Subject: servo motor with holding brake for vertical axes

Hello,

We supply drive packages to builders of machine tools and gantries. We need an AC servo motor with a holding brake and an absolute encoder: 3.5 kW and 16.7 N m at 2,000 rpm, 50.1 N m peak, and up to 3,000 rpm. We expect to sell 6,000 a year and need a works cost below €480.

It bolts to existing machines: a 176 mm square face, a pilot of 114.3 h7 standing 3 mm high, and four M12 bolts on a 200 mm circle. The shaft is plain, 35 mm (+0.010/0), usable over 75 mm, with its tip 79 mm from the face. There is room for 350 mm overall, shaft included, and 160 mm from the shaft line to the top of the connectors. Fitters lift it by hand in pairs, so please stay under 28 kg.

Our amplifier gives three phases up to 200 V, 16 A steady and 48 A peak. It reads an 18-bit position over a serial pair and backs up the turn count with a battery. Our cables fit MS3102A22-22P (power) and CM10 (brake, encoder) receptacles.

Belts pull with up to 2,058 N at the shaft tip, or couplings push with 980 N along it. Under an everyday 1,200 N the bearings should last 20,000 h at 2,000 rpm. Without power the brake must hold 40 N m, even when worn. It must release hot on 24 V less 10%.

Coolant splashes everywhere: IP67 with plugs mated, except at the shaft passage. The air reaches 40 °C and none is blown over the motor.

Most of our returns are encoders upset by couplings hammered onto the shaft. That must stop, and a fitter should be able to change the encoder without opening the motor.

You wind and machine in-house. Your winder's nozzle needs 10 mm free beside each coil.

Regards

# The design

**What the shaft has to carry**

The rating is 16.7 N m × 209 rad/s = 3.5 kW. The heaviest case for the structure is the belt: 2,058 N, 79 mm ahead of the mounting face. The 980 N along the shaft must end in one bearing. The worst electrical cases are 50.1 N m at 48 A, and 3,000 rpm on a 200 V supply.

**Torque within 350 mm**

A small fast motor with a reducer adds backlash and a wearing gear stage to a positioning axis, so the rotor drives the shaft directly.

The stator has twelve teeth with one coil each, and the rotor eight poles. A distributed winding would need coil heads of about 40 mm at each end where these take about 15. That turns 312 mm overall into about 362, which is too long.

The stack is 80 mm long with a bore of 107.6 mm. Four coils of 18 turns in series make a phase. With 1.0 T in the gap, 1.5 × 2 × 72 turns × 0.08 m × 0.0538 m × 0.84 (winding and skew) × 22.6 A peak gives 17.6 N m. Ferrite magnets are cheaper, but at about 0.4 T they would need a stack of some 190 mm. NdFeB arcs, 5.8 mm thick, it is.

The rotor measures 106.2 mm over its glass band, which leaves a gap of 0.7 mm. Its two sintered cores are one part. Turned end for end, the second core shifts its magnets by 7.5 degrees, which smooths the torque with a single press tool.

**Getting thick wire onto closed teeth**

The slot mouths are 5 mm wide, and the nozzle needs 10. Separate teeth would solve that, but then twelve loose stacks must be held round. Instead each stamped sheet is slit between its teeth down to a 0.6 mm web at the rim. One web is cut and the chain laid out straight for winding. At a pitch of 42 mm, finished coils 30 mm wide leave 12 mm between them. The chain is then closed and welded.

Bare wire of 2.0 mm carries 16 A at 5.1 A/mm². Moulded PBT half-bobbins insulate the teeth. A ring-shaped board joins the coil ends, and resin encases them to carry heat outward.

**A body that sheds heat and stays light**

Iron housings would add about 7.5 kg to a 25 kg motor and break the 28 kg limit, so the body is aluminium. The frame is a sawn extrusion, because one die gives the cooling grooves and the screw ports along its whole length.

It is shrunk onto the stator with 0.25 mm. At 100 °C the difference in expansion takes 163 × 11e-6 × 80 = 0.14 mm. After tolerances at least 0.06 mm is left, which holds some 500 N m, so the joint stays tight for the 50.1 N m peak and for heat without pins.

Flange, rear bracket and brake housing are gravity die-cast in A356, which feeds their thick corners and lugs. The thinner encoder base, encoder cover and power box are pressure die-cast in A380. Spigots centre the joints along the shaft. O-rings seal five of them, and glue seals the encoder's spacer to its base.

**Belt pull on two bearings**

The front bearing's middle lies 98.5 mm behind the shaft tip and the bearings are 109.5 mm apart. At 1,200 N the front one carries 2,280 N and the rear one 1,080 N. A 6308 (about 41 kN) and a 6206 (about 19.5 kN) then last some 48,000 h each, and 26,000 h as a pair. A 6208 in front would bring the pair below 20,000 h.

The 6308 is fixed. A circlip and a collar hold its inner ring; a shoulder and a screwed retainer hold its outer ring. A push of 980 N puts 245 N on each of the retainer's four M3 screws; in class 8.8 each bears some 2,900 N. The 6206 floats against a wave washer, in a steel liner that keeps its play small when the aluminium is hot.

In bending, the C45 shaft has its highest nominal stress at the step 75 mm from its tip: 2,058 N × 75 mm / 4,209 mm³ = 37 MPa. The front circlip's groove comes close, at 35 MPa. A notch factor of three at either gives about 110 MPa, well below the fatigue limit of C45, about 250 MPa.

**Holding a vertical axis without power**

A permanent-magnet brake is shorter, but its coil must cancel the magnet within a narrow band of current, which suits neither a hot coil nor a loose 24 V supply. Springs apply this one.

Six springs of 64 N/mm, compressed by 3.8 mm, give about 1,460 N. They press the armature onto a lined disc, and the disc onto a fixed plate. With two faces at a radius of 60 mm and a pessimistic friction of 0.28, that holds 49 N m. After 0.25 mm of wear it is still 45. The disc slides on a splined hub keyed to the shaft. Three posts take the armature's torque, and shims on them set the gap.

**An encoder that ignores the shaft**

A disc on the motor shaft would be cheapest. But its tracks run at a radius of 20 mm, so 0.01 mm of sideways movement reads as 0.5 mrad, or 21 steps of 18 bits.

The disc therefore has its own spindle in two small preloaded bearings. An Oldham coupling drives it, with 0.75 mm of axial float at each tang, so a shifting shaft slides in the jaws and does not push the disc. A 2 mm PPS spacer and stainless screws slow the heat from the brake.

A complete bought encoder is simpler to fit, but it adds another maker's margin to one of the dearest items. The cost aim decides for a bought disc and sensor on our own base and board.

**Leads and receptacles**

Three 2.5 mm² leads run from a keyed plug on the ring board to the power receptacle; a fourth goes to an earth screw. The brake's leads end in a plug in the rim of its magnet body. Six encoder leads have a loop, so the cover lifts off before they are unplugged. Flat gaskets seal the receptacles and the power box. Caps protect the two small receptacles in transit.

**Order of assembly and service**

1. The wound stator goes into the warm frame, whose spigots are then finished from the stator's bore.
2. The balanced rotor goes into the flange's bearing, and both into the stator.
3. Rear bracket and brake hub follow. The brake, already in its housing, is released with 24 V and slid over the hub.
4. The encoder goes on as a tested unit, then the power box.

Four M4 screws at the encoder's corners release it whole. The rest of the motor stays assembled, but the 32 mm hole in the brake housing then lies open and must be kept dry. Coolant on the lining could drop the load, so the load must be propped before the encoder comes off. Each spare encoder is to bring a soft LDPE cap, not in the model yet, which must press 5 mm into the hole and stay 3 mm clear of a coupling left on the shaft. The brake must prove its 40 N m before it is loaded again.

**Check against the brief**

- Rated torque: 17.6 N m calculated, to be tested.
- Peak torque: to be tested. Saturation leaves an estimated 50.5 N m, hardly any margin. If it falls short, the stack must grow, which also raises the back EMF.
- 3,000 rpm: to be tested. Back EMF is about 200 V between lines, so the amplifier must weaken the field. Can the buyer's do that? Fewer turns would lower the voltage, but also the rated torque.
- Mounting face and shaft: met, with a 176 mm square, a pilot of 114.29 mm standing 3 mm high, bolts on 200 mm, and a shaft of 35.005 mm, usable over 75 mm, its tip at 79 mm.
- Length, height, mass: met, at 312 of 350 mm, 141 of 160 mm and about 25 of 28 kg.
- Amplifier and cables: missed in part. The 18-bit sensor and the named receptacles fit, but the serial position and the backed-up turn count are missed. The buyer must name the amplifier's protocol; a driver for it, and a counter that lives on the battery, then have to be worked out. The 48 A peak exceeds the continuous ratings of the phase plug (30 A) and power receptacle (46 A), so it must stay short; their makers must say how short before release.
- Shaft loads: met by calculation.
- Bearing life: met for fatigue, about 26,000 h at 1,200 N. A constant 2,058 N cuts it to about 5,200 h. The grease's life in hot running is to be tested, and first worked out from the bearing maker's data; a high-temperature grease may be needed.
- Holding torque: met by calculation, 45 N m worn.
- Release at 21.6 V, hot: to be tested. At a worn gap of 0.45 mm the estimated pull of 1,460 N barely beats 1,360 N of springs. Should it fail, the coil needs more ampere-turns or the lining a smaller wear limit.
- IP67 and running in still air at 40 °C: to be tested. So is the encoder's temperature, estimated at 85 °C with the case at 100. Such a case burns a hand, so a hot-surface sign stands under the label. A motor within reach also needs a guard that lets air through. The room for it is the machine's, so the manual asks the machine's builder for a mesh with 10 mm openings, 30 mm clear of the motor. The heat must also be tested under that guard.
- Hammered couplings: to be tested. The disc is isolated, but the front bearing still takes any blow. The shaft's end therefore has an M12 thread, 28 mm deep, to draw a coupling on without a hammer, at the cost of one more operation.
- Encoder change: met in part. Four screws release the encoder, but the hole lies open until its cap is in, and again while the new encoder goes on. The buyer must be asked whether that will do; otherwise the brake housing needs a shaft seal, and the shaft, which now ends 9.5 mm short of the hole, must be lengthened to run in it. The new unit's commutation angle must then be stored with the load off the shaft.
- Winder: met, 12 mm.
- Cost at 6,000 a year: not costed. Parts and labour must be added up against €480 before release. The extruded frame, the single core tool, the hinged sheets and the in-house encoder serve it.

**Open points**

- The model below still lacks the encoder board's turn counter and serial driver, and the spare encoder's cap; all three hold up its release.
- The release also waits for the connector makers' limits on the 48 A peak, the costing, and the buyer's answer about the open hole.
- The answer about the amplifier holds up the winding, and with it the release.

design.py (build123d, millimetres) builds the pieces and their assembly, and ends with product, the parts list, where each made piece names the folder of its shop programs. Its other words: bodies: what moves as one, the first standing still; joins: how the copies of a body hold; joints: a tree, each at 0 in the pose drawn; after: joints that move first; stops: copies that meet at the end of a range; springs: their two ends; cables: drawn only; order: each copy with the way it comes from, and how far; show: about six seconds of the product at work; stands: false if it is held, hung or bolted down; mounted: what a wall, door or bench holds; yearly: how many are made in a year; spec: the ratings, loads, sizes and flows of such a product; drives: what moves each axis; tools: tool points with their payload. Part 1 of 3:

FILE: design.py
"""AC servo motor, 3.5 kW at 2,000 rpm, 176 mm flange, with holding brake and absolute encoder.

The shaft runs along x and the mounting face is x = 0. Round pieces are built about their own z, with y toward the connectors.
"""

import functools
import math

from build123d import *


CUT = Mode.SUBTRACT

# ---- Shop practice
STOCK, POURED = 0.5, 1.2  # left where pressure and gravity die castings are machined
FILLET = 1.5  # in the floors of cast pockets
DRAFT = 0.75  # on the long outer walls of the die castings
CORE_DRAFT = 2  # on their inner walls
PLAY = 0.06  # of a spigot in its recess, on the diameter
LEAD = 0.5  # lead-in chamfer
CORD, GLAND_WIDE, GLAND_DEEP = 1.5, 2, 1.15  # O-rings and their grooves
THREADS = {2.5: 0.45, 3: 0.5, 4: 0.7, 5: 0.8, 8: 1.25, 12: 1.75}  # size: pitch
TAP_DRILL = {2.5: 2.05, 3: 2.5, 4: 3.3, 5: 4.2, 8: 6.8, 12: 10.2}
CLEAR = {2.5: 2.9, 3: 3.4, 4: 4.5, 5: 5.5, 8: 9}
DRILL_POINT = 140
CORNER_R = 0.5  # of punched and pressed outlines

# ---- Lengths, back from the mounting face
FLANGE_T, FRAME_L, BRACKET_L, HOUSING_L, BOSS_L, SPACER_T, BASE_L, COVER_L = 18, 99, 30, 42, 7, 2, 6.5, 28.5
FRAME_X = -FLANGE_T
BRACKET_X = FRAME_X - FRAME_L
HOUSING_X = BRACKET_X - BRACKET_L
SPACER_X = HOUSING_X - HOUSING_L - BOSS_L
BASE_X = SPACER_X - SPACER_T
COVER_X = BASE_X - BASE_L

# ---- Flange, to the usual 176 mm servo interface: pilot 114.3 h7, four M12 bolts on a circle of 200
FLANGE, FLANGE_CORNERS = 176, 230
AXIS_Z = FLANGE / 2
PILOT_D, PILOT_H = 114.29, 3
MOUNT_CIRCLE, MOUNT_HOLE = 200, 13.5
FLANGE_WALL, FLANGE_ROOM = 6.3, 162
POCKETS, POCKET_IN, POCKET_OUT, POCKET_FLOOR, RIB = 12, 66, 106, -2.5, 3.5  # ribbed pockets in the pilot
RIBS_SUNK = 1  # under the pilot's rim
FRONT_NOTCH = 10.5  # sinks the tie screws under the mounting face

# ---- Section of the body: a cross over a circle, with a tie screw in one corner of each arm
BODY, ARM, EDGE_R, FRAME_COVE, CAST_COVE = 175, 114, 1.2, 3, 6
BODY_CORNER = math.ceil(math.hypot(BODY, ARM) / 2) + 1  # a radius that clears the arms
TIE_FAR, TIE_NEAR, NOTCH_R = 79.5, 47.5, 7.5
TIES = [(-TIE_FAR, TIE_NEAR), (-TIE_NEAR, -TIE_FAR), (TIE_FAR, -TIE_NEAR), (TIE_NEAR, TIE_FAR)]
BRACKET_TIES = [(-TIE_FAR, -TIE_NEAR), (TIE_FAR, TIE_NEAR)]
SPARE_PORTS = [(-TIE_NEAR, TIE_FAR), (TIE_NEAR, -TIE_FAR)]
GROOVE_FLOOR = 173
SIDE_GROOVE, SIDE_GROOVE_AT = 10, 35
TOP_GROOVE, TOP_GROOVES_AT = 6, (18, 27, 36)
SPIGOT_D, SPIGOT_L = 168, 4  # on both ends of the frame
FRAME_BORE, PORT_D = 159, 5  # as extruded, with stock for the profile's scatter
FRAME_ROOM, TIE_THREAD = 161.2, 21  # bored ahead of the stack; tapped depth
PLUG_X, PLUG_Z, PLUG_THREAD = -84, -76, 10  # the screw that plugs the lowest port

# ---- Stator
STATOR_SEAT, STATOR_SHRINK = 163, 0.25  # the frame goes on at 150 C; at 100 C, 0.06 or more is left, which holds 500 N m
STATOR_D, STATOR_BORE, SHEET, SHEETS, TEETH = STATOR_SEAT + STATOR_SHRINK, 107.6, 0.5, 160, 12
STACK = SHEET * SHEETS
STACK_X = BRACKET_X  # its rear face
TOOTH_W, TIP_BACK, YOKE_AT, YOKE_HALF, SLOT_MOUTH, CLEAT_D = 13.5, 56, 73, 16, 5, 3
HINGE_WEB, HINGE_HOLE, SLIT = 0.6, 1, 0.02  # the yoke is slit between the teeth, which hang together by a web at the rim
TOOTH_TURN = 8  # brings the phase pads between two coil ends
LINER, LINER_PLAY, LINER_DRAFT, CAP_H, CHEEK_H, TIP_HALF = 1.55, 0.05, 0.5, 3, 15, 12.7
WIRE, COPPER = 2.1, 2  # over the enamel, and bare
WIRE_PITCH, LAYERS, ROWS, WIRE_BEND, JOG_R = 2.3, 3, 6, 3.4, 2.5
RING_BOARD_D, RING_BOARD_BORE, BOARD_T, LEAD_HOLE = 158, 88, 1.6, 2.4
RESIN_D, RESIN_BORE, RESIN_OVER = 159.6, 109, 1.5
PHASE_PADS = {"U": (-7, 71.5), "V": (0, 71.5), "W": (7, 71.5)}
PHASE_SOCKET, PHASE_SOCKET_AT, PHASE_PLUG_OUT = (22, 5.2, 12), 65, 13  # lies on the board and opens outward, toward the box

# ---- Shaft and rotor
SHAFT_D, SHAFT_OUT, SHAFT_USE = 35.005, 79, 75
FRONT_BEARING, FRONT_BEARING_X = (40, 90, 23), -8  # 6308, and its front face
REAR_BEARING, REAR_BEARING_X = (30, 62, 16), -121  # 6206
SEAT = 0.01  # the bearing seats are k5
FRONT_FIT = 0.02  # the 6308's bore is M7, and its ring is clamped by the retainer
FRONT_SEAL, FRONT_SEAL_X = (40, 58, 8), 2.5
RETAINER_D, RETAINER_BORE, RETAINER_T, RETAINER_CIRCLE, RETAINER_SEAT = 104, 78, 3, 98, -5
FRONT_BOSS, FRONT_BOSS_L, RETAINER_PILOT = 107, 13, 1  # a recess in its end centres the retainer
RETAINER_NIP = 0.15  # the bearing stands proud of its boss by more than its width's tolerance
COLLAR_D, CORE_BORE, SHRINK = 52, 45, 0.05
CORE_D, POLES, SKEW, POLE_RIB, POLE_RIB_H = 94, 8, 7.5, 1.6, 1
MAGNET_T, MAGNET_EDGE, MAGNET_ARC, BAND_T = 5.8, 2.3, 42.8, 0.3
BALANCE_D, BALANCE_BORE, BALANCE_T, BALANCE_HOLE, BALANCE_CIRCLE = 103, CORE_BORE + 0.3, 2, 14, 78
COUNTER_SLOT = (10, 2)  # in the core's bore, opposite the keyway: takes out what the key leaves empty
CORE_KEY, HUB_KEY = (14, 9, 56, 5.5, 3.8), (8, 7, 20, 4, 3.3)  # DIN 6885: width, height, length, depth in shaft and hub
CIRCLIPS = {40: (1.75, 37.5, 6, 4.4, 5.6), 30: (1.5, 28.6, 5, 3.5, 4.2), 25: (1.2, 23.9, 4.4, 3, 4.2)}  # DIN 471: thickness, groove, lug, back, gap
WAVE = (61.6, 52.3, 0.7, 2.8)  # outside, inside, sheet, working height
REAR_SHOULDER_D = 37
TANG_D, TANG_W, TANG_L = 18, 8, 5  # on the shaft and on the encoder's spindle
COUPLING_X, COUPLING_D, COUPLING_WEB, COUPLING_FLOAT = -176, 20, 1.5, 0.75
JAW_T, JAW_H, JAW_LEAD, JAW_GRIP = 1.5, 4, (0.4, 1), 0.12
CENTRE_DRILL, CENTRE_D, CENTRE_DEEP, TIP_THREAD = 10.2, 18, 10, 28  # a cone for the lathe, and behind it the M12 thread that draws a coupling on

# ---- Rear bracket
BRACKET_ROOM, BRACKET_WALL_Z, BRACKET_WALL, BRACKET_BOSS, BRACKET_HOLE = 164, -23, 4.5, 80, 50  # the hole passes the brake's hub
BRACKET_RIB_H = 2
BUSH_SEAT, BUSH_FIT, BUSH_PLAY = 68, 0.1, 0.02  # the steel liner round the floating bearing; its bore is sized last, to G6, after it is pressed in
BRAKE_SPIGOT, BRAKE_SPIGOT_BORE, BRAKE_SPIGOT_PLAY = 163, 156, 0.15  # the encoder's coupling takes up this play
PAD_W, PAD_H, GASKET_SEAT_W, GASKET_T, GASKET_SQUEEZE = 82, 88.5, 50, 1, 0.2
LEAD_SLOT, LEAD_SLOT_DEEP, POWER_LEAD = (23, 6.6, 3), 9, 3  # passes the phase plug
LEAD_SLOT_X = STACK_X - CHEEK_H - BOARD_T - PHASE_SOCKET[1] / 2
EARTH_X, EARTH_Y, EARTH_TURN = -128.5, -13, -20  # the earth lug points toward its contact

# ---- Brake housing and brake
HOUSING_WALL, HOUSING_ROOM, REAR_NOTCH, BRACKET_NOTCH, HOUSING_HOLE = 5, 160.4, 9.5, 13, 32
BRAKE_BOLT_CIRCLE, BRAKE_BOLTS_AT, BRAKE_BOLT_THREAD = 140, (30, 150, 270), 14
BOLT_RING, BOLT_GLAND_DEEP = (10, 1), 0.8  # an O-ring round each bolt, between the magnet body and the wall
POT_D, POT_BORE, POT_L, POT_PILOT = 155, 32, 20.5, 3  # the magnet body
POT_RELIEF, POT_SEAT_L, HUB_ROOM, HUB_ROOM_DEEP = 154.6, 10, 50, 5
GROOVE_IN, GROOVE_OUT, COIL_DEEP, GROOVE_DRAFT, GROOVE_R = 82, 127, 13, 7, 1.5  # the coil's groove stays as forged
COIL_ROOM, COIL_SUNK = 0.4, 0.8  # for the glue; under the pole faces
BRAKE_GAP, ARMATURE_T, ARMATURE_BORE, DISC_T, LINING_T, PLATE_T = 0.2, 7.8, 52, 2, 1.5, 4.8
SHIM_T = 0.5  # on each post; thinner or thicker ones set the gap to 0.15 to 0.2
DISC_D, LINING_BORE, PLATE_D, PLATE_BORE, PLATE_SINK = 130, 110, 153, 54, 9.2
POST_D, POST_EDGE, POST_SUNK, POST_CIRCLE, POSTS_AT = 8, 0.3, 2, 141, (90, 210, 330)
SPRINGS, SPRING_TURN, SPRING_POCKET, SPRING_DEEP = 6, 45, 10.5, 17
SPRING_D, SPRING_WIRE, SPRING_COILS, SPRING_FREE = 10, 2, 5, 21  # 64 N/mm and 240 N each, fitted
BRAKE_SOCKET, BRAKE_SOCKET_Z, BRAKE_PLUG_OUT = (8, 9.5), 52, 9  # stands in the magnet body's rim, under the receptacle
BRAKE_LEAD_D, BRAKE_LEAD_Z = 4, 42  # the hole from there down into the groove
SPLINE_D, SPLINE_TEETH, SPLINE_H, SPLINE_ANGLE, SPLINE_PLAY = 45, 18, 1.1, 18, 0.08
HUB_BORE, HUB_L, HUB_X = 25, 22, -144
POT_X = HOUSING_X - HOUSING_L + HOUSING_WALL + POT_L  # its pole faces
ARMATURE_X = POT_X + BRAKE_GAP
DISC_X = ARMATURE_X + ARMATURE_T + LINING_T
PLATE_X = DISC_X + DISC_T + LINING_T

# ---- Encoder
OCTAGON, OCTAGON_SIDE = 85, 60
REGISTER_D, REGISTER_BORE, REGISTER_L, SPACER_PILOT_L = 76, 70, 2.5, 3
BASE_PILOT, BASE_FLOOR, BASE_ROOM, SPACER_PLAY = 72, 2.5, 66, 0.2
SPINDLE_BEARING, SPINDLE_SEAT = (8, 19, 6), -1.5  # two 698, and the rear one's place against the base's front face
TUBE_D, TUBE_FROM, TUBE_TO, TUBE_HOLE, TUBE_BOND = 25, -3, 12, 16.5, 0.02  # the base's tube round them
SPINDLE_WAVE = (18.6, 15.3, 0.25, 1)  # between their outer rings
SPINDLE_RING, CODE_SHIM = (14, 8, 1), (14, 8, 0.5)  # between their inner rings; under the hub, chosen to set the mask's gap within 0.05
SPINDLE_FIT, CODE_HUB_FIT = 0.006, 0.02  # the spindle is k5; the hub is pressed on
SPINDLE_SHOULDER, SPINDLE_SHOULDER_L, TAIL_L, TAIL_THREAD = 11, 1.5, 6, 7
BASE_SCREW_CIRCLE = 94
COVER_D, COVER_WALL, COVER_FLANGE, COVER_ARM, COVER_PAD_W, COVER_PAD_WALL = 83, 2.5, 7, 57.5, 26, 6.2
COVER_SCREWS = [(-24, 38), (-38, -24), (24, -38), (38, 24)]
BOARD_D, BOARD_BORE, BOARD_POST, BOARD_CIRCLE, BOARD_POSTS_AT = 68, 10, 7, 60, (30, 150, 270)
DOWEL, DOWEL_SUNK, DOWEL_DEEP, DOWEL_HOLE, DOWELS_AT = (2, 6), 3.5, 5.5, 2.05, (0, 180)  # put the read head on the tracks
CODE_D, CODE_BORE, CODE_T, CODE_Z, TRACK_R = 48, 15, 1, 9, 20  # the glass disc, and its place behind the base's front face
CODE_HUB_D, CODE_HUB_L, CODE_FLANGE_D, CODE_FLANGE_T, CODE_PLAY = 14, 9.5, 24, 2, 0.1
CODE_HUB_X = BASE_X + SPINDLE_SEAT - CODE_SHIM[2]
TURN_MAGNET = (22, CODE_BORE, 1.2)
LAMP, LAMP_H, LAMP_SUNK = 8, 7, 1
DETECTOR, MASK_T, MASK_GAP = (7, 5, 1.5), 0.5, 0.2
BOARD_POST_H = CODE_Z + CODE_T + MASK_GAP + MASK_T + DETECTOR[2]
SOCKET, LAMP_SOCKET, SOCKET_PITCH, PLUG_OUT = (10.75, 4.25, 4.05), (5.75, 4.25, 4.05), 1.25, 2.5  # JST GH, six ways and two
SOCKET_AT, LAMP_SOCKET_AT = (0, -18), (-14, 24)

# ---- Connectors
POWER_X, BOX_L, BOX_W, BOX_H, BOX_WALL = -121, 43, 44, 30.5, 3.2
FOOT_FROM, FOOT_TO, FOOT_W, FOOT_H, FOOT_COVE = -25, 3.5, 80, 6.5, 5
FOOT_SCREWS = [(x, y) for x in (-20, -1.5) for y in (-33, 33)]
WINDOW_TO = 0.5  # the box's floor is open behind this line
MS_FLANGE, MS_HOLES, MS_FLANGE_T, MS_SHELL, MS_SHELL_H, MS_GASKET = 41.3, 31.8, 3, 34.9, 18.2, 0.8  # MS3102A, shell size 22
MS_TAIL, MS_TAIL_L, MS_PIN, MS_PINS, MS_CUP = 30, 6, 3.6, 9.6, 5
CM_FLANGE, CM_HOLES, CM_FLANGE_T, CM_SHELL, CM_SHELL_H, CM_GASKET = 21, 16, 1.5, 15, 8, 0.5  # CM10
CM_TAIL, CM_TAIL_L, CM_CUP, CM_HOLE, CM_THREAD = 13, 6, 3, 13.5, 3.7
BRAKE_PLUG_X, BRAKE_PLUG_Y, BRAKE_PLUG_Z, BRAKE_SEAT = -169, -44, BODY / 2, 23
ENCODER_PLUG_X, ENCODER_PLUG_Z = -221.8, OCTAGON / 2
CAP_WALL, CAP_L, CAP_BRIM, CAP_GRIP = 1, 7.5, 21.5, 0.3
LABEL, LABEL_R, LABEL_X, LABEL_Z = (27, 53, 0.2), 1.5, -165.3, 2.5
SIGN_D, SIGN_X, SIGN_Z = 28.8, -174.5, -43  # the circle round the hot-surface triangle, and its place under the label


# ---- Features that many pieces share
def polar(radius, angle):
    return radius * math.cos(math.radians(angle)), radius * math.sin(math.radians(angle))


def on_circle(diameter, angles):
    return [polar(diameter / 2, a) for a in angles]


def square(pitch):
    return [(x * pitch / 2, y * pitch / 2) for x, y in ((1, 1), (-1, 1), (-1, -1), (1, -1))]


def lean(length, angle):
    return length * math.tan(math.radians(angle))


MOUNTS = on_circle(MOUNT_CIRCLE, range(45, 360, 90))
RETAINER_SCREWS = on_circle(RETAINER_CIRCLE, range(45, 360, 90))
BASE_SCREWS = on_circle(BASE_SCREW_CIRCLE, range(45, 360, 90))
BRAKE_BOLTS = on_circle(BRAKE_BOLT_CIRCLE, BRAKE_BOLTS_AT)
POSTS = on_circle(POST_CIRCLE, POSTS_AT)
SPRING_SEATS = on_circle(POST_CIRCLE, range(SPRING_TURN, 360, 360 // SPRINGS))
BOARD_POSTS = on_circle(BOARD_CIRCLE, BOARD_POSTS_AT)
DOWELS = on_circle(BOARD_CIRCLE, DOWELS_AT)
BALANCE_HOLES = on_circle(BALANCE_CIRCLE, range(0, 360, 30))


def prism(sketch, z0, z1, draft=0, mode=Mode.ADD):
    """Extrudes a sketch from z0 to z1, narrowing by its draft."""
    faces = [face.moved(Pos(0, 0, z0)) for face in sketch.faces()]
    extrude([f if f.normal_at().Z * (z1 - z0) > 0 else -f for f in faces], amount=abs(z1 - z0), taper=draft, mode=mode)


def pocket(sketch, z0, z1, draft):
    """A cast pocket from z0 to its rounded floor at z1."""
    with BuildPart(mode=Mode.PRIVATE) as steel:
        prism(sketch, z0, z1, draft)
        fillet(steel.edges().filter_by_position(Axis.Z, z1 - 0.01, z1 + 0.01), FILLET)
    add(steel.part, mode=CUT)


def circles(diameter, places=((0, 0),)):
    with BuildSketch() as sketch:
        with Locations(*places):
            Circle(diameter / 2)
    return sketch.sketch


def annulus(outside, inside):
    with BuildSketch() as sketch:
        Circle(outside / 2)
        Circle(inside / 2, mode=CUT)
    return sketch.sketch


def oblong(length, width, radius=0, places=((0, 0),)):
    with BuildSketch() as sketch:
        with Locations(*places):
            RectangleRounded(length, width, radius) if radius else Rectangle(length, width)
    return sketch.sketch


def half_section(points):
    """A closed outline of (radius, z), to revolve about z."""
    with BuildSketch(Plane.XZ) as sketch:
        with BuildLine():
            Polyline(*points, close=True)
        make_face()
    return sketch.sketch


def turn_off(contour, free):
    """Takes away all that lies between a turned contour of (radius, z) and the height free."""
    revolve(half_section([*contour, (contour[-1][0], free), (contour[0][0], free)]), Axis.Z, mode=CUT)


def recess(diameter, depth, z, way):
    """Contour of the bore for a spigot, from the face at z inward along way, with the O-ring's groove in its mouth."""
    r, groove = diameter / 2, z + way * GLAND_DEEP
    return [(r + GLAND_WIDE, z), (r + GLAND_WIDE, groove), (r + 0.3, groove), (r, groove + way * 0.3), (r, z + way * depth)]


def spigot(diameter, length, z, way, play=PLAY):
    """Contour of a spigot that stands on the face at z."""
    r, end = (diameter - play) / 2, z + way * length
    return [(r, z), (r, end - way * LEAD), (r - LEAD, end)]


def drill_depth(size, depth):
    """Full-diameter depth of the hole under a thread."""
    return depth + 2 * THREADS[size]


def tap(size, depth, places):
    """Blind tapped holes, each down the -z of its place."""
    core, deep = TAP_DRILL[size] / 2, drill_depth(size, depth)
    with BuildPart() as hole:
        revolve(half_section([(0, 1), (size / 2, 1), (size / 2, -depth), (core, -depth), (core, -deep), (0, -deep - lean(core, 90 - DRILL_POINT / 2))]), Axis.Z)
    add([hole.part.moved(place) for place in places], mode=CUT)


def from_front(points, z):
    return [Pos(x, y, z) for x, y in points]


def from_rear(points, z):
    return [Pos(x, y, z) * Rot(180, 0, 0) for x, y in points]


def from_top(points, height):
    """Places on the connector side, given as (x, z)."""
    return [Pos(x, height, z) * Rot(-90, 0, 0) for x, z in points]


def body_section(cove):
    with BuildSketch() as sketch:
        Circle(BODY / 2)
        Rectangle(0.85 * BODY, 0.85 * BODY, mode=Mode.INTERSECT)
        Rectangle(BODY, ARM)
        Rectangle(ARM, BODY)
        fillet(sketch.vertices().filter_by(lambda v: math.hypot(v.X, v.Y) < BODY / 2 + 1), cove)
        fillet(sketch.vertices().filter_by(lambda v: max(abs(v.X), abs(v.Y)) > BODY / 2 - 0.1), EDGE_R)
    return sketch.sketch


def notches(screws, corner):
    """Room for the tie screws' heads: open to the side, or to the whole corner of the arm."""
    reach = 30
    with BuildSketch() as sketch:
        for x, y in screws:
            out = [reach * (corner or abs(v) == TIE_FAR) for v in (x, y)]
            with Locations((x + math.copysign(out[0] / 2, x), y + math.copysign(out[1] / 2, y))):
                RectangleRounded(2 * NOTCH_R + out[0], 2 * NOTCH_R + out[1], NOTCH_R - 0.5)
    return sketch.sketch


def sectors(inside, outside, count, rib, turn, radius):
    """Pockets between radial ribs."""
    with BuildSketch() as sketch:
        add(annulus(outside, inside))
        with PolarLocations(outside / 2, count, start_angle=turn):
            Rectangle(outside - 10, rib, mode=CUT)
        fillet(sketch.vertices(), radius)
    return sketch.sketch


def octagon():
    a, b = OCTAGON / 2, OCTAGON_SIDE / 2
    with BuildSketch() as sketch:
        Polygon((a, b), (b, a), (-b, a), (-a, b), (-a, -b), (-b, -a), (b, -a), (a, -b))
        fillet(sketch.vertices(), 2)
    return sketch.sketch


# ---- Flange: z = 0 is the mounting face
BEARING_END = FRONT_BEARING_X - FRONT_BEARING[2]
SEAL_R, SEAL_FLOOR, FRONT_BORE_R = FRONT_SEAL[1] / 2, FRONT_SEAL_X - FRONT_SEAL[2], (FRONT_BEARING[1] - FRONT_FIT) / 2
FRONT_BOSS_END, RETAINER_RECESS_R = BEARING_END - RETAINER_PILOT, RETAINER_D / 2 + 0.1
FLANGE_FACE = [(FLANGE_CORNERS / 2 + 1, 0), (PILOT_D / 2, 0), (PILOT_D / 2, PILOT_H - LEAD), (PILOT_D / 2 - LEAD, PILOT_H), (SEAL_R - 2, PILOT_H)]
FLANGE_SEAL_BORE = [(SEAL_R + 0.3, PILOT_H), (SEAL_R, PILOT_H - 0.8), (SEAL_R, SEAL_FLOOR), (SEAL_R - 1.5, SEAL_FLOOR), (SEAL_R - 1.5, FRONT_BEARING_X - 1)]
FLANGE_BACK = [(FLANGE_CORNERS / 2 + 1, -FLANGE_T), *recess(SPIGOT_D, SPIGOT_L + 0.3, -FLANGE_T, 1), (FLANGE_ROOM / 2 - 1, SPIGOT_L + 0.3 - FLANGE_T)]
FLANGE_BOSS = [(FRONT_BOSS / 2, FRONT_BOSS_END), (FRONT_BOSS / 2, FRONT_BOSS_END + FRONT_BOSS_L), (FRONT_BOSS / 2 + 2.5, FRONT_BOSS_END + FRONT_BOSS_L)]
FLANGE_BEARING_BORE = [(FRONT_BOSS / 2 + 2, FRONT_BOSS_END), (RETAINER_RECESS_R + 0.3, FRONT_BOSS_END), (RETAINER_RECESS_R, FRONT_BOSS_END + 0.3), (RETAINER_RECESS_R, BEARING_END + RETAINER_NIP),
                       (FRONT_BORE_R + 0.4, BEARING_END + RETAINER_NIP), (FRONT_BORE_R, BEARING_END + 1), (FRONT_BORE_R, FRONT_BEARING_X),
                       (RETAINER_BORE / 2, FRONT_BEARING_X), (RETAINER_BORE / 2, FRONT_BEARING_X + 1), (SEAL_R - 4, FRONT_BEARING_X + 1)]
SPOT_FACE = 8


@functools.cache
def flange_casting():
    back, top, boss = -FLANGE_T - POURED, PILOT_H + POURED, FRONT_BOSS_END - POURED
    room, shoulder = SPIGOT_L + 0.3 - FLANGE_T - POURED, FRONT_BEARING_X - POURED
    with BuildPart() as casting:
        with BuildSketch(mode=Mode.PRIVATE) as plate:
            Rectangle(FLANGE, FLANGE)
            Circle(FLANGE_CORNERS / 2, mode=Mode.INTERSECT)
            fillet(plate.vertices(), 2)
        prism(plate.sketch, back, POURED, DRAFT)
        prism(circles(PILOT_D + 2.6 * POURED), POURED, top, 3)
        prism(circles(SPIGOT_D - 2 * POURED), back, room, 3, CUT)
        prism(circles(FLANGE_ROOM + 0.4), room, room + 2.2, 3, CUT)
        prism(circles(FRONT_BOSS + 2.5 * POURED), room + 2.2, boss, 1)
        pocket(sectors(FRONT_BOSS + 2.7 * POURED, FLANGE_ROOM, 8, RIB, 0, 3), room + 2.2, -FLANGE_WALL, 3)
        revolve(half_section([(0, boss), (FRONT_BORE_R - POURED, boss), (FRONT_BORE_R - POURED - 0.6, shoulder), (RETAINER_BORE / 2 - POURED, shoulder),
                              (RETAINER_BORE / 2 - POURED - 0.1, shoulder + 1), (SEAL_R - 2 - POURED, shoulder + 1), (SEAL_R - 1.6 - POURED, SEAL_FLOOR + POURED),
                              (SEAL_R - 0.4 - POURED, SEAL_FLOOR + POURED), (SEAL_R - POURED, top), (0, top)]), Axis.Z, mode=CUT)
        prism(annulus(POCKET_OUT + 1, POCKET_IN - 1), top, PILOT_H - RIBS_SUNK, 4, CUT)
        pocket(sectors(POCKET_IN, POCKET_OUT, POCKETS, RIB, 0, 2.5), PILOT_H - RIBS_SUNK, POCKET_FLOOR, 4)
        prism(notches(TIES, False), POURED, -FRONT_NOTCH, CORE_DRAFT, CUT)
        prism(circles(MOUNT_HOLE - 2 * POURED, MOUNTS), POURED, back, 1.5, CUT)
    return casting.part


def make_flange():
    with BuildPart() as flange:
        add(flange_casting())
        turn_off(FLANGE_FACE, 10)
        turn_off([*FLANGE_SEAL_BORE, (0, FRONT_BEARING_X - 1)], 10)
        turn_off(FLANGE_BACK, -40)
        turn_off(FLANGE_BOSS[1:], -40)
        turn_off(FLANGE_BEARING_BORE, -40)
        prism(circles(MOUNT_HOLE, MOUNTS), 1, -20, mode=CUT)
        prism(circles(CLEAR[8], TIES), 1, -20, mode=CUT)
        prism(circles(8, BRACKET_TIES), 1, -20, mode=CUT)  # M8 for lifting eyes
        prism(circles(CLEAR[3], RETAINER_SCREWS), 1, -40, mode=CUT)
        prism(circles(SPOT_FACE, RETAINER_SCREWS), PILOT_H, RETAINER_SEAT, mode=CUT)
    return flange.part


# ---- Frame: z = 0 lies on the flange
STATOR_STOP = STACK_X + STACK - FRAME_X
FRAME_FRONT = [(BODY_CORNER, 0), *spigot(SPIGOT_D, SPIGOT_L, 0, 1), (FRAME_BORE / 2 - 1, SPIGOT_L)]
FRAME_REAR = [(BODY_CORNER, -FRAME_L), *spigot(SPIGOT_D, SPIGOT_L, -FRAME_L, -1), (FRAME_BORE / 2 - 1, -FRAME_L - SPIGOT_L)]
FRAME_SEAT = [(STATOR_SEAT / 2 + 0.4, -FRAME_L - SPIGOT_L), (STATOR_SEAT / 2, -FRAME_L - SPIGOT_L + 1), (STATOR_SEAT / 2, STATOR_STOP), (FRAME_BORE / 2 - 1, STATOR_STOP)]
FRAME_FRONT_BORE = [(FRAME_ROOM / 2 + LEAD, SPIGOT_L), (FRAME_ROOM / 2, SPIGOT_L - LEAD), (FRAME_ROOM / 2, STATOR_STOP - 1), (FRAME_BORE / 2 - 1, STATOR_STOP - 1)]
PLUG_PLACE = Pos(-ARM / 2, PLUG_Z, PLUG_X - FRAME_X) * Rot(0, -90, 0)


def frame_section():
    with BuildSketch() as grooves:
        with Locations((0, SIDE_GROOVE_AT), (0, -SIDE_GROOVE_AT)):
            Rectangle(2 * BODY, SIDE_GROOVE)
        with Locations(*[(side * at, 0) for at in TOP_GROOVES_AT for side in (1, -1)]):
            Rectangle(TOP_GROOVE, 2 * BODY)
        Circle(GROOVE_FLOOR / 2, mode=CUT)
    with BuildSketch() as section:
        add(body_section(FRAME_COVE))
        add(grooves.sketch, mode=CUT)
        fillet(section.vertices().filter_by(lambda v: min(abs(v.X), abs(v.Y)) < SIDE_GROOVE_AT + SIDE_GROOVE), 0.7)
        Circle(FRAME_BORE / 2, mode=CUT)
        add(circles(PORT_D, TIES + BRACKET_TIES), mode=CUT)  # screw ports, drilled true before they are tapped
        add(circles(TAP_DRILL[8], SPARE_PORTS), mode=CUT)
    return section.sketch


def make_frame():
    with BuildPart() as frame:
        prism(frame_section(), SPIGOT_L, -FRAME_L - SPIGOT_L)
        turn_off(FRAME_FRONT, 10)
        turn_off(FRAME_REAR, -110)
        turn_off(FRAME_SEAT, -110)
        turn_off(FRAME_FRONT_BORE, 10)
        for size, deep in ((TAP_DRILL[8], drill_depth(8, TIE_THREAD)), (8, TIE_THREAD)):
            prism(circles(size, TIES), 0, -deep, mode=CUT)
            prism(circles(size, TIES + BRACKET_TIES), -FRAME_L, deep - FRAME_L, mode=CUT)
        tap(5, PLUG_THREAD, [PLUG_PLACE])
    return frame.part


# ---- Rear bracket: z = 0 lies on the frame
REAR_BORE_R, REAR_BOSS_Z = BUSH_SEAT / 2, REAR_BEARING_X - BRACKET_X
REAR_FLOOR = REAR_BOSS_Z - REAR_BEARING[2] - WAVE[3]
BRACKET_FRONT = [(BODY_CORNER, 0), *recess(SPIGOT_D, SPIGOT_L + 0.3, 0, -1), (BRACKET_ROOM / 2 - 1, -SPIGOT_L - 0.3)]
BRACKET_BEARING_BORE = [(BRACKET_BOSS / 2 + 1, REAR_BOSS_Z), (REAR_BORE_R + 0.4, REAR_BOSS_Z), (REAR_BORE_R, REAR_BOSS_Z - 1), (REAR_BORE_R, REAR_FLOOR), (BRACKET_HOLE / 2 - 1, REAR_FLOOR)]
BRACKET_REAR = [(BODY_CORNER, -BRACKET_L), *spigot(BRAKE_SPIGOT, SPIGOT_L, -BRACKET_L, -1, BRAKE_SPIGOT_PLAY), (BRAKE_SPIGOT_BORE / 2 - 1, -BRACKET_L - SPIGOT_L)]
GASKET_SEAT_H = PAD_H - GASKET_T + GASKET_SQUEEZE
BOX_SCREWS = [(y, POWER_X + x - BRACKET_X) for x, y in FOOT_SCREWS]
BOX_THREAD = 7.2
EARTH_HOLE = (EARTH_Y, EARTH_X - BRACKET_X)
LEAD_SLOT_AT = (0, LEAD_SLOT_X - BRACKET_X)


@functools.cache
def bracket_casting():
    back, floor, room, ribs = -BRACKET_L - POURED, BRACKET_WALL_Z - BRACKET_WALL, POURED - SPIGOT_L - 0.3, BRACKET_WALL_Z + BRACKET_RIB_H
    with BuildPart() as casting:
        with BuildSketch(mode=Mode.PRIVATE) as section:
            add(body_section(CAST_COVE))
            add(oblong(PAD_W, 10, 1, [(0, PAD_H + POURED + 0.3 - 5)]))
        prism(section.sketch, POURED, back, DRAFT)
        prism(circles(BRAKE_SPIGOT + 2.4 * POURED), back, back - SPIGOT_L, CORE_DRAFT)
        pocket(circles(BRAKE_SPIGOT_BORE), back - SPIGOT_L, floor, 3)
        prism(circles(SPIGOT_D - 2 * POURED), POURED, room, CORE_DRAFT, CUT)
        prism(circles(BRACKET_ROOM), room, ribs, CORE_DRAFT, CUT)
        pocket(sectors(BRACKET_BOSS + 0.2, BRACKET_ROOM - 1.5, 6, RIB, 0, 3), ribs, BRACKET_WALL_Z, 5)
        prism(circles(BRACKET_BOSS), ribs, REAR_BOSS_Z + POURED, CORE_DRAFT)
        prism(circles(BUSH_SEAT - 2 * POURED), REAR_BOSS_Z + POURED, REAR_FLOOR + POURED, 1.7, CUT)
        prism(circles(BRACKET_HOLE), REAR_FLOOR + POURED, floor, 3, CUT)
    return casting.part


def make_rear_bracket():
    with BuildPart() as bracket:
        add(bracket_casting())
        turn_off(BRACKET_FRONT, 10)
        turn_off(BRACKET_BEARING_BORE, 10)
        turn_off(BRACKET_REAR, -40)
        prism(circles(CLEAR[8], TIES + BRACKET_TIES), 1, -40, mode=CUT)
        prism(oblong(BODY, 10, places=[(0, PAD_H + 5)]), 1, -40, mode=CUT)
        prism(oblong(GASKET_SEAT_W, 10, places=[(0, GASKET_SEAT_H + 5)]), 1, -40, mode=CUT)
        tap(5, BOX_THREAD, from_top(BOX_SCREWS, PAD_H))
        with BuildSketch(Plane.XZ.offset(-GASKET_SEAT_H)):
            add(oblong(*LEAD_SLOT, [LEAD_SLOT_AT]))
            add(circles(4, [EARTH_HOLE]))
        extrude(amount=LEAD_SLOT_DEEP, mode=CUT)
    return bracket.part


BUSH_L, BUSH_OUT, BUSH_IN = REAR_BOSS_Z - REAR_FLOOR, (BUSH_SEAT + BUSH_FIT) / 2, (REAR_BEARING[1] + BUSH_PLAY) / 2
BUSH_OUTSIDE = [(BUSH_OUT - LEAD, BUSH_L), (BUSH_OUT, BUSH_L - LEAD), (BUSH_OUT, LEAD), (BUSH_OUT - LEAD, 0)]
BUSH_BORE = [(BUSH_IN + LEAD, BUSH_L), (BUSH_IN, BUSH_L - 2 * LEAD), (BUSH_IN, LEAD), (BUSH_IN + LEAD, 0)]  # the boring tool runs out in the last chamfer


def make_bearing_liner():
    """Steel, so that the floating ring's play grows little when the bracket is hot; z = 0 lies on the bracket's floor"""
    with BuildPart() as liner:
        revolve(half_section(BUSH_OUTSIDE + BUSH_BORE[::-1]), Axis.Z)
    return liner.part


# ---- Brake housing: z = 0 lies on the rear bracket
HOUSING_FLOOR, BOSS_END = HOUSING_WALL - HOUSING_L, -HOUSING_L - BOSS_L
HOUSING_FRONT = [(BODY_CORNER, 0), *recess(BRAKE_SPIGOT, SPIGOT_L + 0.3, 0, -1), (HOUSING_ROOM / 2 - 1, -SPIGOT_L - 0.3)]
POT_SEAT_R, POT_SEAT_Z = (POT_D + PLAY) / 2, HOUSING_FLOOR + POT_PILOT
HOUSING_SEAT = [(POT_SEAT_R + 2 * LEAD, POT_SEAT_Z + LEAD), (POT_SEAT_R, POT_SEAT_Z - LEAD), (POT_SEAT_R, HOUSING_FLOOR), (HOUSING_HOLE / 2 - 1, HOUSING_FLOOR)]
HOUSING_BOSS = [(OCTAGON * 0.65, BOSS_END), *recess(REGISTER_D, SPACER_PILOT_L + 0.3, BOSS_END, 1), (REGISTER_D / 2 - 3, BOSS_END + SPACER_PILOT_L + 0.3)]
BRAKE_PLUG_AT = (BRAKE_PLUG_Y, BRAKE_PLUG_X - HOUSING_X)
BRAKE_PLUG_SCREWS = [(BRAKE_PLUG_AT[0] + x, BRAKE_PLUG_AT[1] + z) for x, z in square(CM_HOLES)]
BASE_THREAD, BRAKE_PLUG_DEEP = 7.5, 28


@functools.cache
def housing_block():
    with BuildPart() as block:
        prism(body_section(CAST_COVE), POURED, -HOUSING_L, DRAFT)
    return block.part


@functools.cache
def housing_casting():
    room, floor, end = POURED - SPIGOT_L - 0.3, HOUSING_FLOOR + POURED, BOSS_END - POURED
    register = end + SPACER_PILOT_L + 0.3
    with BuildPart() as casting:
        add(housing_block())
        prism(octagon(), -HOUSING_L, end, 1.5)
        pad = oblong(BRAKE_SEAT, 6, 1, [(BRAKE_PLUG_Y, BRAKE_PLUG_Z + POURED + 0.4 - 3)])
        prism(pad, POURED, BRAKE_PLUG_AT[1] - BRAKE_SEAT / 2, DRAFT)  # milled level for the receptacle's gasket
        prism(circles(BRAKE_SPIGOT - 2 * POURED), POURED, room, 1, CUT)
        prism(circles(HOUSING_ROOM), room, POT_SEAT_Z, 1.5, CUT)
        prism(circles(POT_D - 2 * POURED), POT_SEAT_Z, floor, 3, CUT)
        prism(circles(REGISTER_D - 2 * POURED), end, register, 3, CUT)
        pocket(circles(REGISTER_D - 4), register, -HOUSING_L, 4)
        prism(circles(HOUSING_HOLE), -HOUSING_L, floor, 3, CUT)
        prism(notches(TIES, True), -HOUSING_L, REAR_NOTCH - HOUSING_L, CORE_DRAFT, CUT)
        prism(notches(BRACKET_TIES, True), POURED, -BRACKET_NOTCH, 1.5, CUT)
    return casting.part


def make_brake_housing():
    with BuildPart() as housing:
        add(housing_casting())
        turn_off(HOUSING_FRONT, 10)
        turn_off(HOUSING_SEAT, 10)
        turn_off(HOUSING_BOSS, -60)
        prism(circles(CLEAR[8], TIES + BRAKE_BOLTS), 1, -HOUSING_L - 1, mode=CUT)
        tap(4, BASE_THREAD, from_rear(BASE_SCREWS, BOSS_END))
        prism(oblong(BRAKE_SEAT + 2, 10, places=[(BRAKE_PLUG_Y, BRAKE_PLUG_Z + 5)]), 1, -HOUSING_L, mode=CUT)
        with BuildSketch(Plane.XZ.offset(-BRAKE_PLUG_Z)):
            with Locations(BRAKE_PLUG_AT):
                Circle(CM_HOLE / 2)
        extrude(amount=BRAKE_PLUG_DEEP, mode=CUT)
        tap(2.5, CM_THREAD, from_top(BRAKE_PLUG_SCREWS, BRAKE_PLUG_Z))
    return housing.part


def make_encoder_spacer():
    """Keeps the heat of brake and winding from the encoder; z = 0 lies on the encoder's base"""
    top = SPACER_T + SPACER_PILOT_L
    with BuildPart() as spacer:
        prism(octagon(), 0, SPACER_T, 1)
        prism(circles(REGISTER_D - SPACER_PLAY), SPACER_T, top)
        chamfer(spacer.edges().group_by(Axis.Z)[-1], LEAD)
        prism(circles(BASE_PILOT), 0, top, -0.5, CUT)
        prism(circles(CLEAR[4], BASE_SCREWS), 0, SPACER_T, mode=CUT)
    return spacer.part


# ---- Encoder base: z = 0 lies on the spacer
TUBE_BORE_R = (SPINDLE_BEARING[1] + TUBE_BOND) / 2
BASE_FRONT = [(OCTAGON * 0.65, 0), *spigot(BASE_PILOT, BASE_FLOOR, 0, 1, SPACER_PLAY)]
BASE_BORE = [(TUBE_D / 2 + 1, TUBE_TO), (TUBE_BORE_R + 0.4, TUBE_TO), (TUBE_BORE_R, TUBE_TO - 0.4), (TUBE_BORE_R, SPINDLE_SEAT), (TUBE_HOLE / 2 - 0.5, SPINDLE_SEAT)]
BASE_REAR = [(OCTAGON * 0.65, -BASE_L), *spigot(REGISTER_D, REGISTER_L, -BASE_L, -1), (REGISTER_BORE / 2 - 0.2, -BASE_L - REGISTER_L)]
BOARD_THREAD = 7.5


@functools.cache
def base_casting():
    back, end, lip = -BASE_L - STOCK, TUBE_TO + STOCK, SPINDLE_SEAT + STOCK
    with BuildPart() as casting:
        prism(octagon(), STOCK, back, 1.5)
        prism(circles(BASE_PILOT + 2.4 * STOCK), STOCK, BASE_FLOOR, 3)
        prism(circles(REGISTER_D + 2.4 * STOCK), back, back - REGISTER_L, 3)
        prism(circles(REGISTER_BORE), back - REGISTER_L, back, 3, CUT)
        with BuildSketch(mode=Mode.PRIVATE) as room:
            Circle(BASE_ROOM / 2)
            for angle in BOARD_POSTS_AT + DOWELS_AT:
                with Locations(polar(BASE_ROOM / 2, angle)):
                    Rectangle(BASE_ROOM - BOARD_CIRCLE, BOARD_POST - 1, rotation=angle, mode=CUT)  # ties each post to the wall
        prism(room.sketch, back, 0, 3, CUT)
        prism(circles(BOARD_POST + 1, BOARD_POSTS + DOWELS), 0, -BOARD_POST_H - STOCK, CORE_DRAFT)
        prism(circles(TUBE_D), BASE_FLOOR, end, CORE_DRAFT)
        prism(circles(TUBE_D), 0, TUBE_FROM, 3)
        prism(circles(SPINDLE_BEARING[1] - 2 * STOCK), end, lip, 1.5, CUT)
        prism(circles(TUBE_HOLE), lip, TUBE_FROM, 3, CUT)
        prism(oblong(LAMP + 0.4, LAMP + 0.4, 0.8, [(0, TRACK_R)]), 0, LAMP_SUNK, 5, CUT)
    return casting.part


def make_encoder_base():
    with BuildPart() as base:
        add(base_casting())
        turn_off(BASE_FRONT, 20)
        turn_off(BASE_BORE, 20)
        turn_off(BASE_REAR, -20)
        prism(circles(REGISTER_D), -BOARD_POST_H, -20, mode=CUT)
        prism(circles(CLEAR[4], BASE_SCREWS), 1, -20, mode=CUT)
        prism(circles(3, COVER_SCREWS), 1, -20, mode=CUT)
        prism(circles(DOWEL[0], DOWELS), -BOARD_POST_H, DOWEL_DEEP - BOARD_POST_H, mode=CUT)
        tap(3, BOARD_THREAD, from_rear(BOARD_POSTS, -BOARD_POST_H))
    return base.part


# ---- Encoder cover: z = 0 lies on the base
COVER_FRONT = [(OCTAGON * 0.65, 0), *recess(REGISTER_D, REGISTER_L + 0.5, 0, -1), (REGISTER_BORE / 2 - 1, -REGISTER_L - 0.5)]
ENCODER_PLUG_AT = (0, ENCODER_PLUG_X - COVER_X)
ENCODER_PLUG_SCREWS = [(x, ENCODER_PLUG_AT[1] + z) for x, z in square(CM_HOLES)]


@functools.cache
def cover_casting():
    with BuildPart() as casting:
        with BuildSketch(mode=Mode.PRIVATE) as flange:
            Rectangle(OCTAGON, OCTAGON)
            add(oblong(OCTAGON - COVER_ARM, OCTAGON - COVER_ARM, 4, square(OCTAGON)), mode=CUT)
            fillet(flange.vertices().filter_by(lambda v: max(abs(v.X), abs(v.Y)) > OCTAGON / 2 - 0.1), 1)
        prism(flange.sketch, STOCK, -COVER_FLANGE, 1.5)
        with BuildSketch(mode=Mode.PRIVATE) as cup:
            Circle(COVER_D / 2)
            add(oblong(COVER_PAD_W, 20, 1.5, [(0, ENCODER_PLUG_Z + 2.4 * STOCK - 10)]))
        with BuildPart(mode=Mode.PRIVATE) as dome:
            prism(cup.sketch, STOCK, -COVER_L, 1.5)
            fillet(dome.edges().group_by(Axis.Z)[0].filter_by(lambda edge: edge.length > COVER_D), COVER_WALL)
        add(dome.part)
        with BuildSketch(mode=Mode.PRIVATE) as room:
            Circle(REGISTER_D / 2 - STOCK)
            add(oblong(OCTAGON, 2 * COVER_PAD_WALL, places=[(0, ENCODER_PLUG_Z)]), mode=CUT)  # keeps the receptacle's screw holes blind
        pocket(room.sketch, STOCK, COVER_WALL - COVER_L, 1.8)
    return casting.part


def make_encoder_cover():
    with BuildPart() as cover:
        add(cover_casting())
        turn_off(COVER_FRONT, 10)
        prism(circles(CLEAR[3], COVER_SCREWS), 1, -COVER_FLANGE - 0.1, mode=CUT)
        prism(oblong(OCTAGON, 10, places=[(0, ENCODER_PLUG_Z + 5)]), 1, -COVER_L - 1, mode=CUT)
        with BuildSketch(Plane.XZ.offset(-ENCODER_PLUG_Z)):
            with Locations(ENCODER_PLUG_AT):
                Circle(CM_HOLE / 2)
        extrude(amount=12, mode=CUT)
        tap(2.5, CM_THREAD, from_top(ENCODER_PLUG_SCREWS, ENCODER_PLUG_Z))
    return cover.part


# ---- Power box: upright, its origin under the receptacle
MS_THREAD, WINDOW_FROM = 8.2, BOX_WALL - BOX_L / 2
GASKET = (FOOT_TO - FOOT_FROM - 1.5, GASKET_SEAT_W - 1, 2, (FOOT_FROM + FOOT_TO) / 2 + 0.5)  # length, width, corner, middle
GASKET_WINDOW = (WINDOW_TO - WINDOW_FROM, BOX_W - 2 * BOX_WALL - 2, 3, (WINDOW_TO + WINDOW_FROM) / 2)


def box_room():
    with BuildSketch() as room:
        Rectangle(BOX_L - 2 * BOX_WALL, BOX_W - 2 * BOX_WALL)
        add(oblong(12, 12, 3.4, square(MS_HOLES + 5.2)), mode=CUT)
        fillet(room.vertices().filter_by(lambda v: max(abs(v.X), abs(v.Y)) > MS_HOLES / 2 + 1), 1.5)
    return room.sketch


@functools.cache
def box_casting():
    foot = oblong(FOOT_TO - FOOT_FROM, FOOT_W, 1.5, [((FOOT_FROM + FOOT_TO) / 2, 0)])
    with BuildPart() as coves:
        prism(oblong(FOOT_TO + BOX_L / 2 - 0.6, BOX_W + 2 * FOOT_COVE, places=[((FOOT_TO - BOX_L / 2) / 2, 0)]), FOOT_H, FOOT_H + FOOT_COVE, CORE_DRAFT)
        with BuildSketch(Plane.YZ):
            with Locations(*[(side * (BOX_W / 2 + FOOT_COVE - 0.3), FOOT_H + FOOT_COVE) for side in (1, -1)]):
                Circle(FOOT_COVE)
        extrude(amount=BOX_L, both=True, mode=CUT)
    with BuildPart() as room:
        prism(box_room(), BOX_H, 0, 1.5)
        prism(oblong(BOX_L, BOX_W, places=[(WINDOW_TO + BOX_L / 2, 0)]), BOX_WALL, 0, 0, CUT)
    with BuildPart() as casting:
        with BuildSketch(mode=Mode.PRIVATE) as tower:
            Rectangle(BOX_L + 0.6, BOX_W)
            fillet(tower.vertices().group_by(Axis.X)[-1], 4.5)
            fillet(tower.vertices().group_by(Axis.X)[0], 2)
        prism(tower.sketch, 0, BOX_H, 1)
        prism(foot, 0, FOOT_H, CORE_DRAFT)
        add(coves.part)
        add(room.part, mode=CUT)
        prism(circles(4, square(MS_HOLES + 2)), 0, 12, 3, CUT)  # cores the posts
    return casting.part


def make_power_box():
    with BuildPart() as box:
        add(box_casting())
        prism(circles(CLEAR[5], FOOT_SCREWS), -1, FOOT_H + 1, mode=CUT)
        tap(3, MS_THREAD, from_front(square(MS_HOLES), BOX_H))
    return box.part

def make_box_gasket():
    with BuildPart() as gasket:
        for (length, width, radius, x), mode in ((GASKET, Mode.ADD), (GASKET_WINDOW, CUT)):
            prism(oblong(length, width, radius, [(x, 0)]), 0, GASKET_T, mode=mode)
    return gasket.part


def make_dust_cap():
    """Open end down; z = 0 rests on the receptacle's rim."""
    with BuildPart() as cap:
        prism(circles(CAP_BRIM), 0, CAP_WALL, 3)
        prism(circles(CM_SHELL + 2 * CAP_WALL), 0, CAP_WALL - CAP_L, 1)
        prism(circles(CM_SHELL - CAP_GRIP), CAP_WALL - CAP_L, 0, 0.5, CUT)
        fillet(cap.edges().filter_by_position(Axis.Z, -0.01, 0.01).sort_by(SortBy.RADIUS)[:2], 0.3 * CAP_WALL)
    return cap.part


def make_label():
    with BuildPart() as label:
        prism(oblong(*LABEL[:2], LABEL_R), 0, LABEL[2])
    return label.part


def make_hot_sign():
    with BuildPart() as sign:
        prism(rounded_polygon(on_circle(SIGN_D, (90, 210, 330))), 0, LABEL[2])
    return sign.part


# ---- Stator: a chain of twelve hinged teeth, which is opened out straight for winding and closed again
TOOTH_ANGLES = [TOOTH_TURN + 360 * k / TEETH for k in range(TEETH)]
CLEATS = on_circle(STATOR_D, range(0, 360, 360 // TEETH))  # hold each tooth in the winder, and clock the stack
HINGE_ANGLES = [360 * (k + 0.5) / TEETH for k in range(TEETH)]
HINGE_HOLES = on_circle(STATOR_D - 2 * HINGE_WEB - HINGE_HOLE, HINGE_ANGLES)
SLITS = list(zip(on_circle(2 * YOKE_AT, HINGE_ANGLES), HINGE_HOLES))


def slot_corners():
    """The slot that follows the tooth on +x."""
    half = 180 / TEETH
    mouth = lambda x: lean(x, half) - SLOT_MOUTH / 2 / math.cos(math.radians(half))
    inner = STATOR_BORE / 2 - 5
    side = [(inner, mouth(inner)), (TIP_BACK, mouth(TIP_BACK)), (TIP_BACK, TOOTH_W / 2), (YOKE_AT, TOOTH_W / 2), (YOKE_AT, YOKE_HALF)]
    return side + [polar(math.hypot(x, y), 2 * half - math.degrees(math.atan2(y, x))) for x, y in side[::-1]]


def rounded_polygon(corners):
    with BuildSketch() as sketch:
        Polygon(*corners, align=None)
        fillet(sketch.vertices(), CORNER_R)
    return sketch.sketch


def stator_section():
    slot = rounded_polygon(slot_corners())
    with BuildSketch() as section:
        add(annulus(STATOR_D, STATOR_BORE))
        with PolarLocations(0, TEETH):
            add(slot, mode=CUT)
    return section.sketch


def make_stator_lamination():
    with BuildPart() as lamination:
        prism(stator_section(), 0, SHEET)
        prism(circles(CLEAT_D, CLEATS) + circles(HINGE_HOLE, HINGE_HOLES), 0, SHEET, mode=CUT)
        with BuildSketch():  # sheared, so that their flanks close on each other
            for (start, end), angle in zip(SLITS, HINGE_ANGLES):
                with Locations(start):
                    Rectangle(math.dist(start, end), SLIT, rotation=angle, align=(Align.MIN, Align.CENTER))
        extrude(amount=SHEET, mode=CUT)
    return lamination.part


COIL_HALF = TOOTH_W / 2 + LINER_PLAY + LINER  # what the first layer lies on
COIL_OUTER = YOKE_AT - LINER_PLAY - LINER


def make_tooth_insulator():
    """Half of one tooth's bobbin: z = 0 lies on the end of the stack, the tooth points to -x."""
    x0, x1, y0, y1 = TIP_BACK + LINER_PLAY, YOKE_AT - LINER_PLAY, TOOTH_W / 2 + LINER_PLAY, YOKE_HALF - 0.5
    with BuildSketch() as channel:
        Polygon((x0, y0), (x1, y0), (x1, y1), (COIL_OUTER, y1), (COIL_OUTER, COIL_HALF), (x0 + LINER, COIL_HALF), (x0 + LINER, TIP_HALF), (x0, TIP_HALF), align=None)
        chamfer(channel.vertices().group_by(Axis.Y)[0], 0.4)
        mirror(about=Plane.XZ)
    with BuildPart() as insulator:
        with BuildSketch(Plane.YZ.offset(x0 + LINER / 2)) as arch:
            Rectangle(2 * COIL_HALF, CAP_H, align=(Align.CENTER, Align.MIN))
            fillet(arch.vertices().group_by(Axis.Y)[-1], WIRE_BEND - WIRE / 2)
        extrude(amount=x1 - x0 - LINER)
        prism(oblong(LINER, 2 * TIP_HALF, places=[(x0 + LINER / 2, 0)]), 0, CHEEK_H - 1, LINER_DRAFT)
        prism(oblong(LINER, 2 * y1, places=[(x1 - LINER / 2, 0)]), 0, CHEEK_H, LINER_DRAFT)
        prism(oblong(COIL_OUTER - x0 - LINER, 2 * y0, places=[((COIL_OUTER + x0 + LINER) / 2, 0)]), 0, CAP_H - LINER, 10, CUT)
        prism(oblong(5, WIRE + 0.6, places=[(COIL_OUTER + 2, -COIL_HALF - WIRE / 2 - 0.3)]), CHEEK_H, 0, LINER_DRAFT, CUT)  # lets the wire's start out
        prism(channel.sketch, 0, 0.1 - STACK / 2, LINER_DRAFT)
    return insulator.part


TURNS = [(layer, row if layer % 2 == 0 else ROWS - 1 - row) for layer in range(LAYERS) for row in range(ROWS)]
LEAD_END = -CHEEK_H - BOARD_T - 1


def wire_at(layer, row):
    """Middle of a conductor in the slot."""
    return COIL_OUTER - WIRE / 2 - 0.02 - row * WIRE_PITCH, COIL_HALF + WIRE / 2 + 0.02 + layer * WIRE_PITCH


COIL_START = (wire_at(0, 0)[0] + 2 * JOG_R, wire_at(0, 0)[1])
COIL_END = (wire_at(*TURNS[-1])[0], -wire_at(*TURNS[-1])[1])
CORNER_Z = CAP_H + WIRE / 2 + 0.02 - WIRE_BEND  # where the end turns begin, beyond the stack
ROW_SHARE = 0.25  # of the step to the next row is taken in the first rear corner, the rest in the second
BLEND = 0.8  # of the straight wire on each side eases into such a corner


def rear_corner(x0, x1, centre, radius, angle):
    """A quarter turn about a centre (y, z) from this angle on, that steps from x0 to x1."""
    along = lambda share: Vector(x0 + share * (x1 - x0), *(c + v for c, v in zip(centre, polar(radius, angle + 90 * share))))
    heading, leaving, ease = Vector(0, *polar(1, angle + 90)), Vector(0, *polar(1, angle + 180)), BLEND / (radius * math.pi / 2)
    return Spline(along(0) - heading * BLEND, *map(along, (ease, 0.35, 0.5, 0.65, 1 - ease)), along(1) + leaving * BLEND, tangents=(heading, leaving))


def make_coil():
    """18 turns in three layers; z = 0 is the stack's rear face. Rows change, and layers climb, at the rear."""
    up, front = (0, 0, 1), STACK + CORNER_Z
    with BuildPart() as coil:
        with BuildLine() as path:
            x, y = COIL_START
            Line((x, y, LEAD_END), (x, y, -2 * JOG_R))
            TangentArc((x, y, -2 * JOG_R), (x - JOG_R, y, -JOG_R), tangent=up)
            TangentArc((x - JOG_R, y, -JOG_R), (x - 2 * JOG_R, y, 0), tangent=(-1, 0, 0))
            start = 0
            for (layer, row), after in zip(TURNS, [*TURNS[1:], None]):
                (x, y), r = wire_at(layer, row), WIRE_BEND + layer * WIRE_PITCH
                Line((x, y, start), (x, y, front))
                TangentArc((x, y, front), (x, y - r, front + r), tangent=up)
                Line((x, y - r, front + r), (x, r - y, front + r))
                TangentArc((x, r - y, front + r), (x, -y, front), tangent=(0, -1, 0))
                if after is None:
                    Line((x, -y, front), (x, -y, LEAD_END))
                    break
                (x2, y2), r2 = wire_at(*after), WIRE_BEND + after[0] * WIRE_PITCH
                leave, start = -CORNER_Z - after[0] * WIRE_PITCH, -CORNER_Z - layer * WIRE_PITCH
                mid = x + ROW_SHARE * (x2 - x)
                first, second = rear_corner(x, mid, (r - y, leave), r, 180), rear_corner(mid, x2, (y2 - r2, start), r2, 270)
                Line((x, -y, front), first @ 0)
                Line(first @ 1, second @ 0)
                start += BLEND
        with BuildSketch(Plane((*COIL_START, LEAD_END))):
            Circle(WIRE / 2)
        sweep(path=path.wire())
    return coil.part


def make_stator_resin():
    """Encases the coil ends and fills the slots; z = 0 is the stack's rear face. Each wound tooth lies in one hollow"""
    wound = wire_at(LAYERS - 1, 0)[1] + WIRE / 2 + 0.05
    cheek, x0, x1 = LINER + 2 * LINER_PLAY, TIP_BACK, YOKE_AT
    with BuildPart() as tooth:
        prism(oblong(x1 - x0 - cheek - 1, 2 * wound, places=[((x0 + x1 + cheek - 1) / 2, 0)]), -CHEEK_H, STACK + CAP_H + LAYERS * WIRE_PITCH)
        prism(oblong(cheek, 2 * TIP_HALF, places=[(x0 + cheek / 2, 0)]), -CHEEK_H, STACK + CHEEK_H - 1)
        prism(oblong(cheek, 2 * YOKE_HALF - 1, places=[(x1 - cheek / 2, 0)]), -CHEEK_H, STACK + CHEEK_H)
        prism(oblong(2 * JOG_R + WIRE + 0.2, WIRE + 0.2, places=[(COIL_START[0] - JOG_R, COIL_START[1])]), -CHEEK_H, 0)
    with BuildPart() as resin:
        prism(annulus(RESIN_D, RESIN_BORE), -CHEEK_H, STACK + CHEEK_H + RESIN_OVER)
        prism(stator_section(), 0, STACK, mode=CUT)
        with PolarLocations(0, TEETH):
            add(tooth.part, mode=CUT)
    return resin.part


def coil_pad(tooth, end):
    return polar(math.hypot(*end), TOOTH_ANGLES[tooth] + math.degrees(math.atan2(end[1], end[0])))


def make_connection_board():
    """Joins the coils four in series and the phases in a star; z = 0 is its rear face."""
    with BuildPart() as board:
        with BuildSketch():
            add(annulus(RING_BOARD_D, RING_BOARD_BORE))
            add(circles(LEAD_HOLE, [coil_pad(k, end) for k in range(TEETH) for end in (COIL_START, COIL_END)] + list(PHASE_PADS.values())), mode=CUT)
        extrude(amount=BOARD_T)
    return board.part


# ---- Rotor
CORE_STOP = STACK_X + STACK + BALANCE_T
SHAFT_END = COUPLING_X + COUPLING_WEB / 2 + COUPLING_FLOAT
GROOVES = {40: FRONT_BEARING_X + CIRCLIPS[40][0] + 0.1, 30: REAR_BEARING_X - REAR_BEARING[2], 25: HUB_X - HUB_L}  # front wall of each circlip's groove
KEYWAYS = [(CORE_KEY, CORE_BORE, STACK_X + STACK / 2), (HUB_KEY, HUB_BORE, HUB_X - HUB_L / 2)]
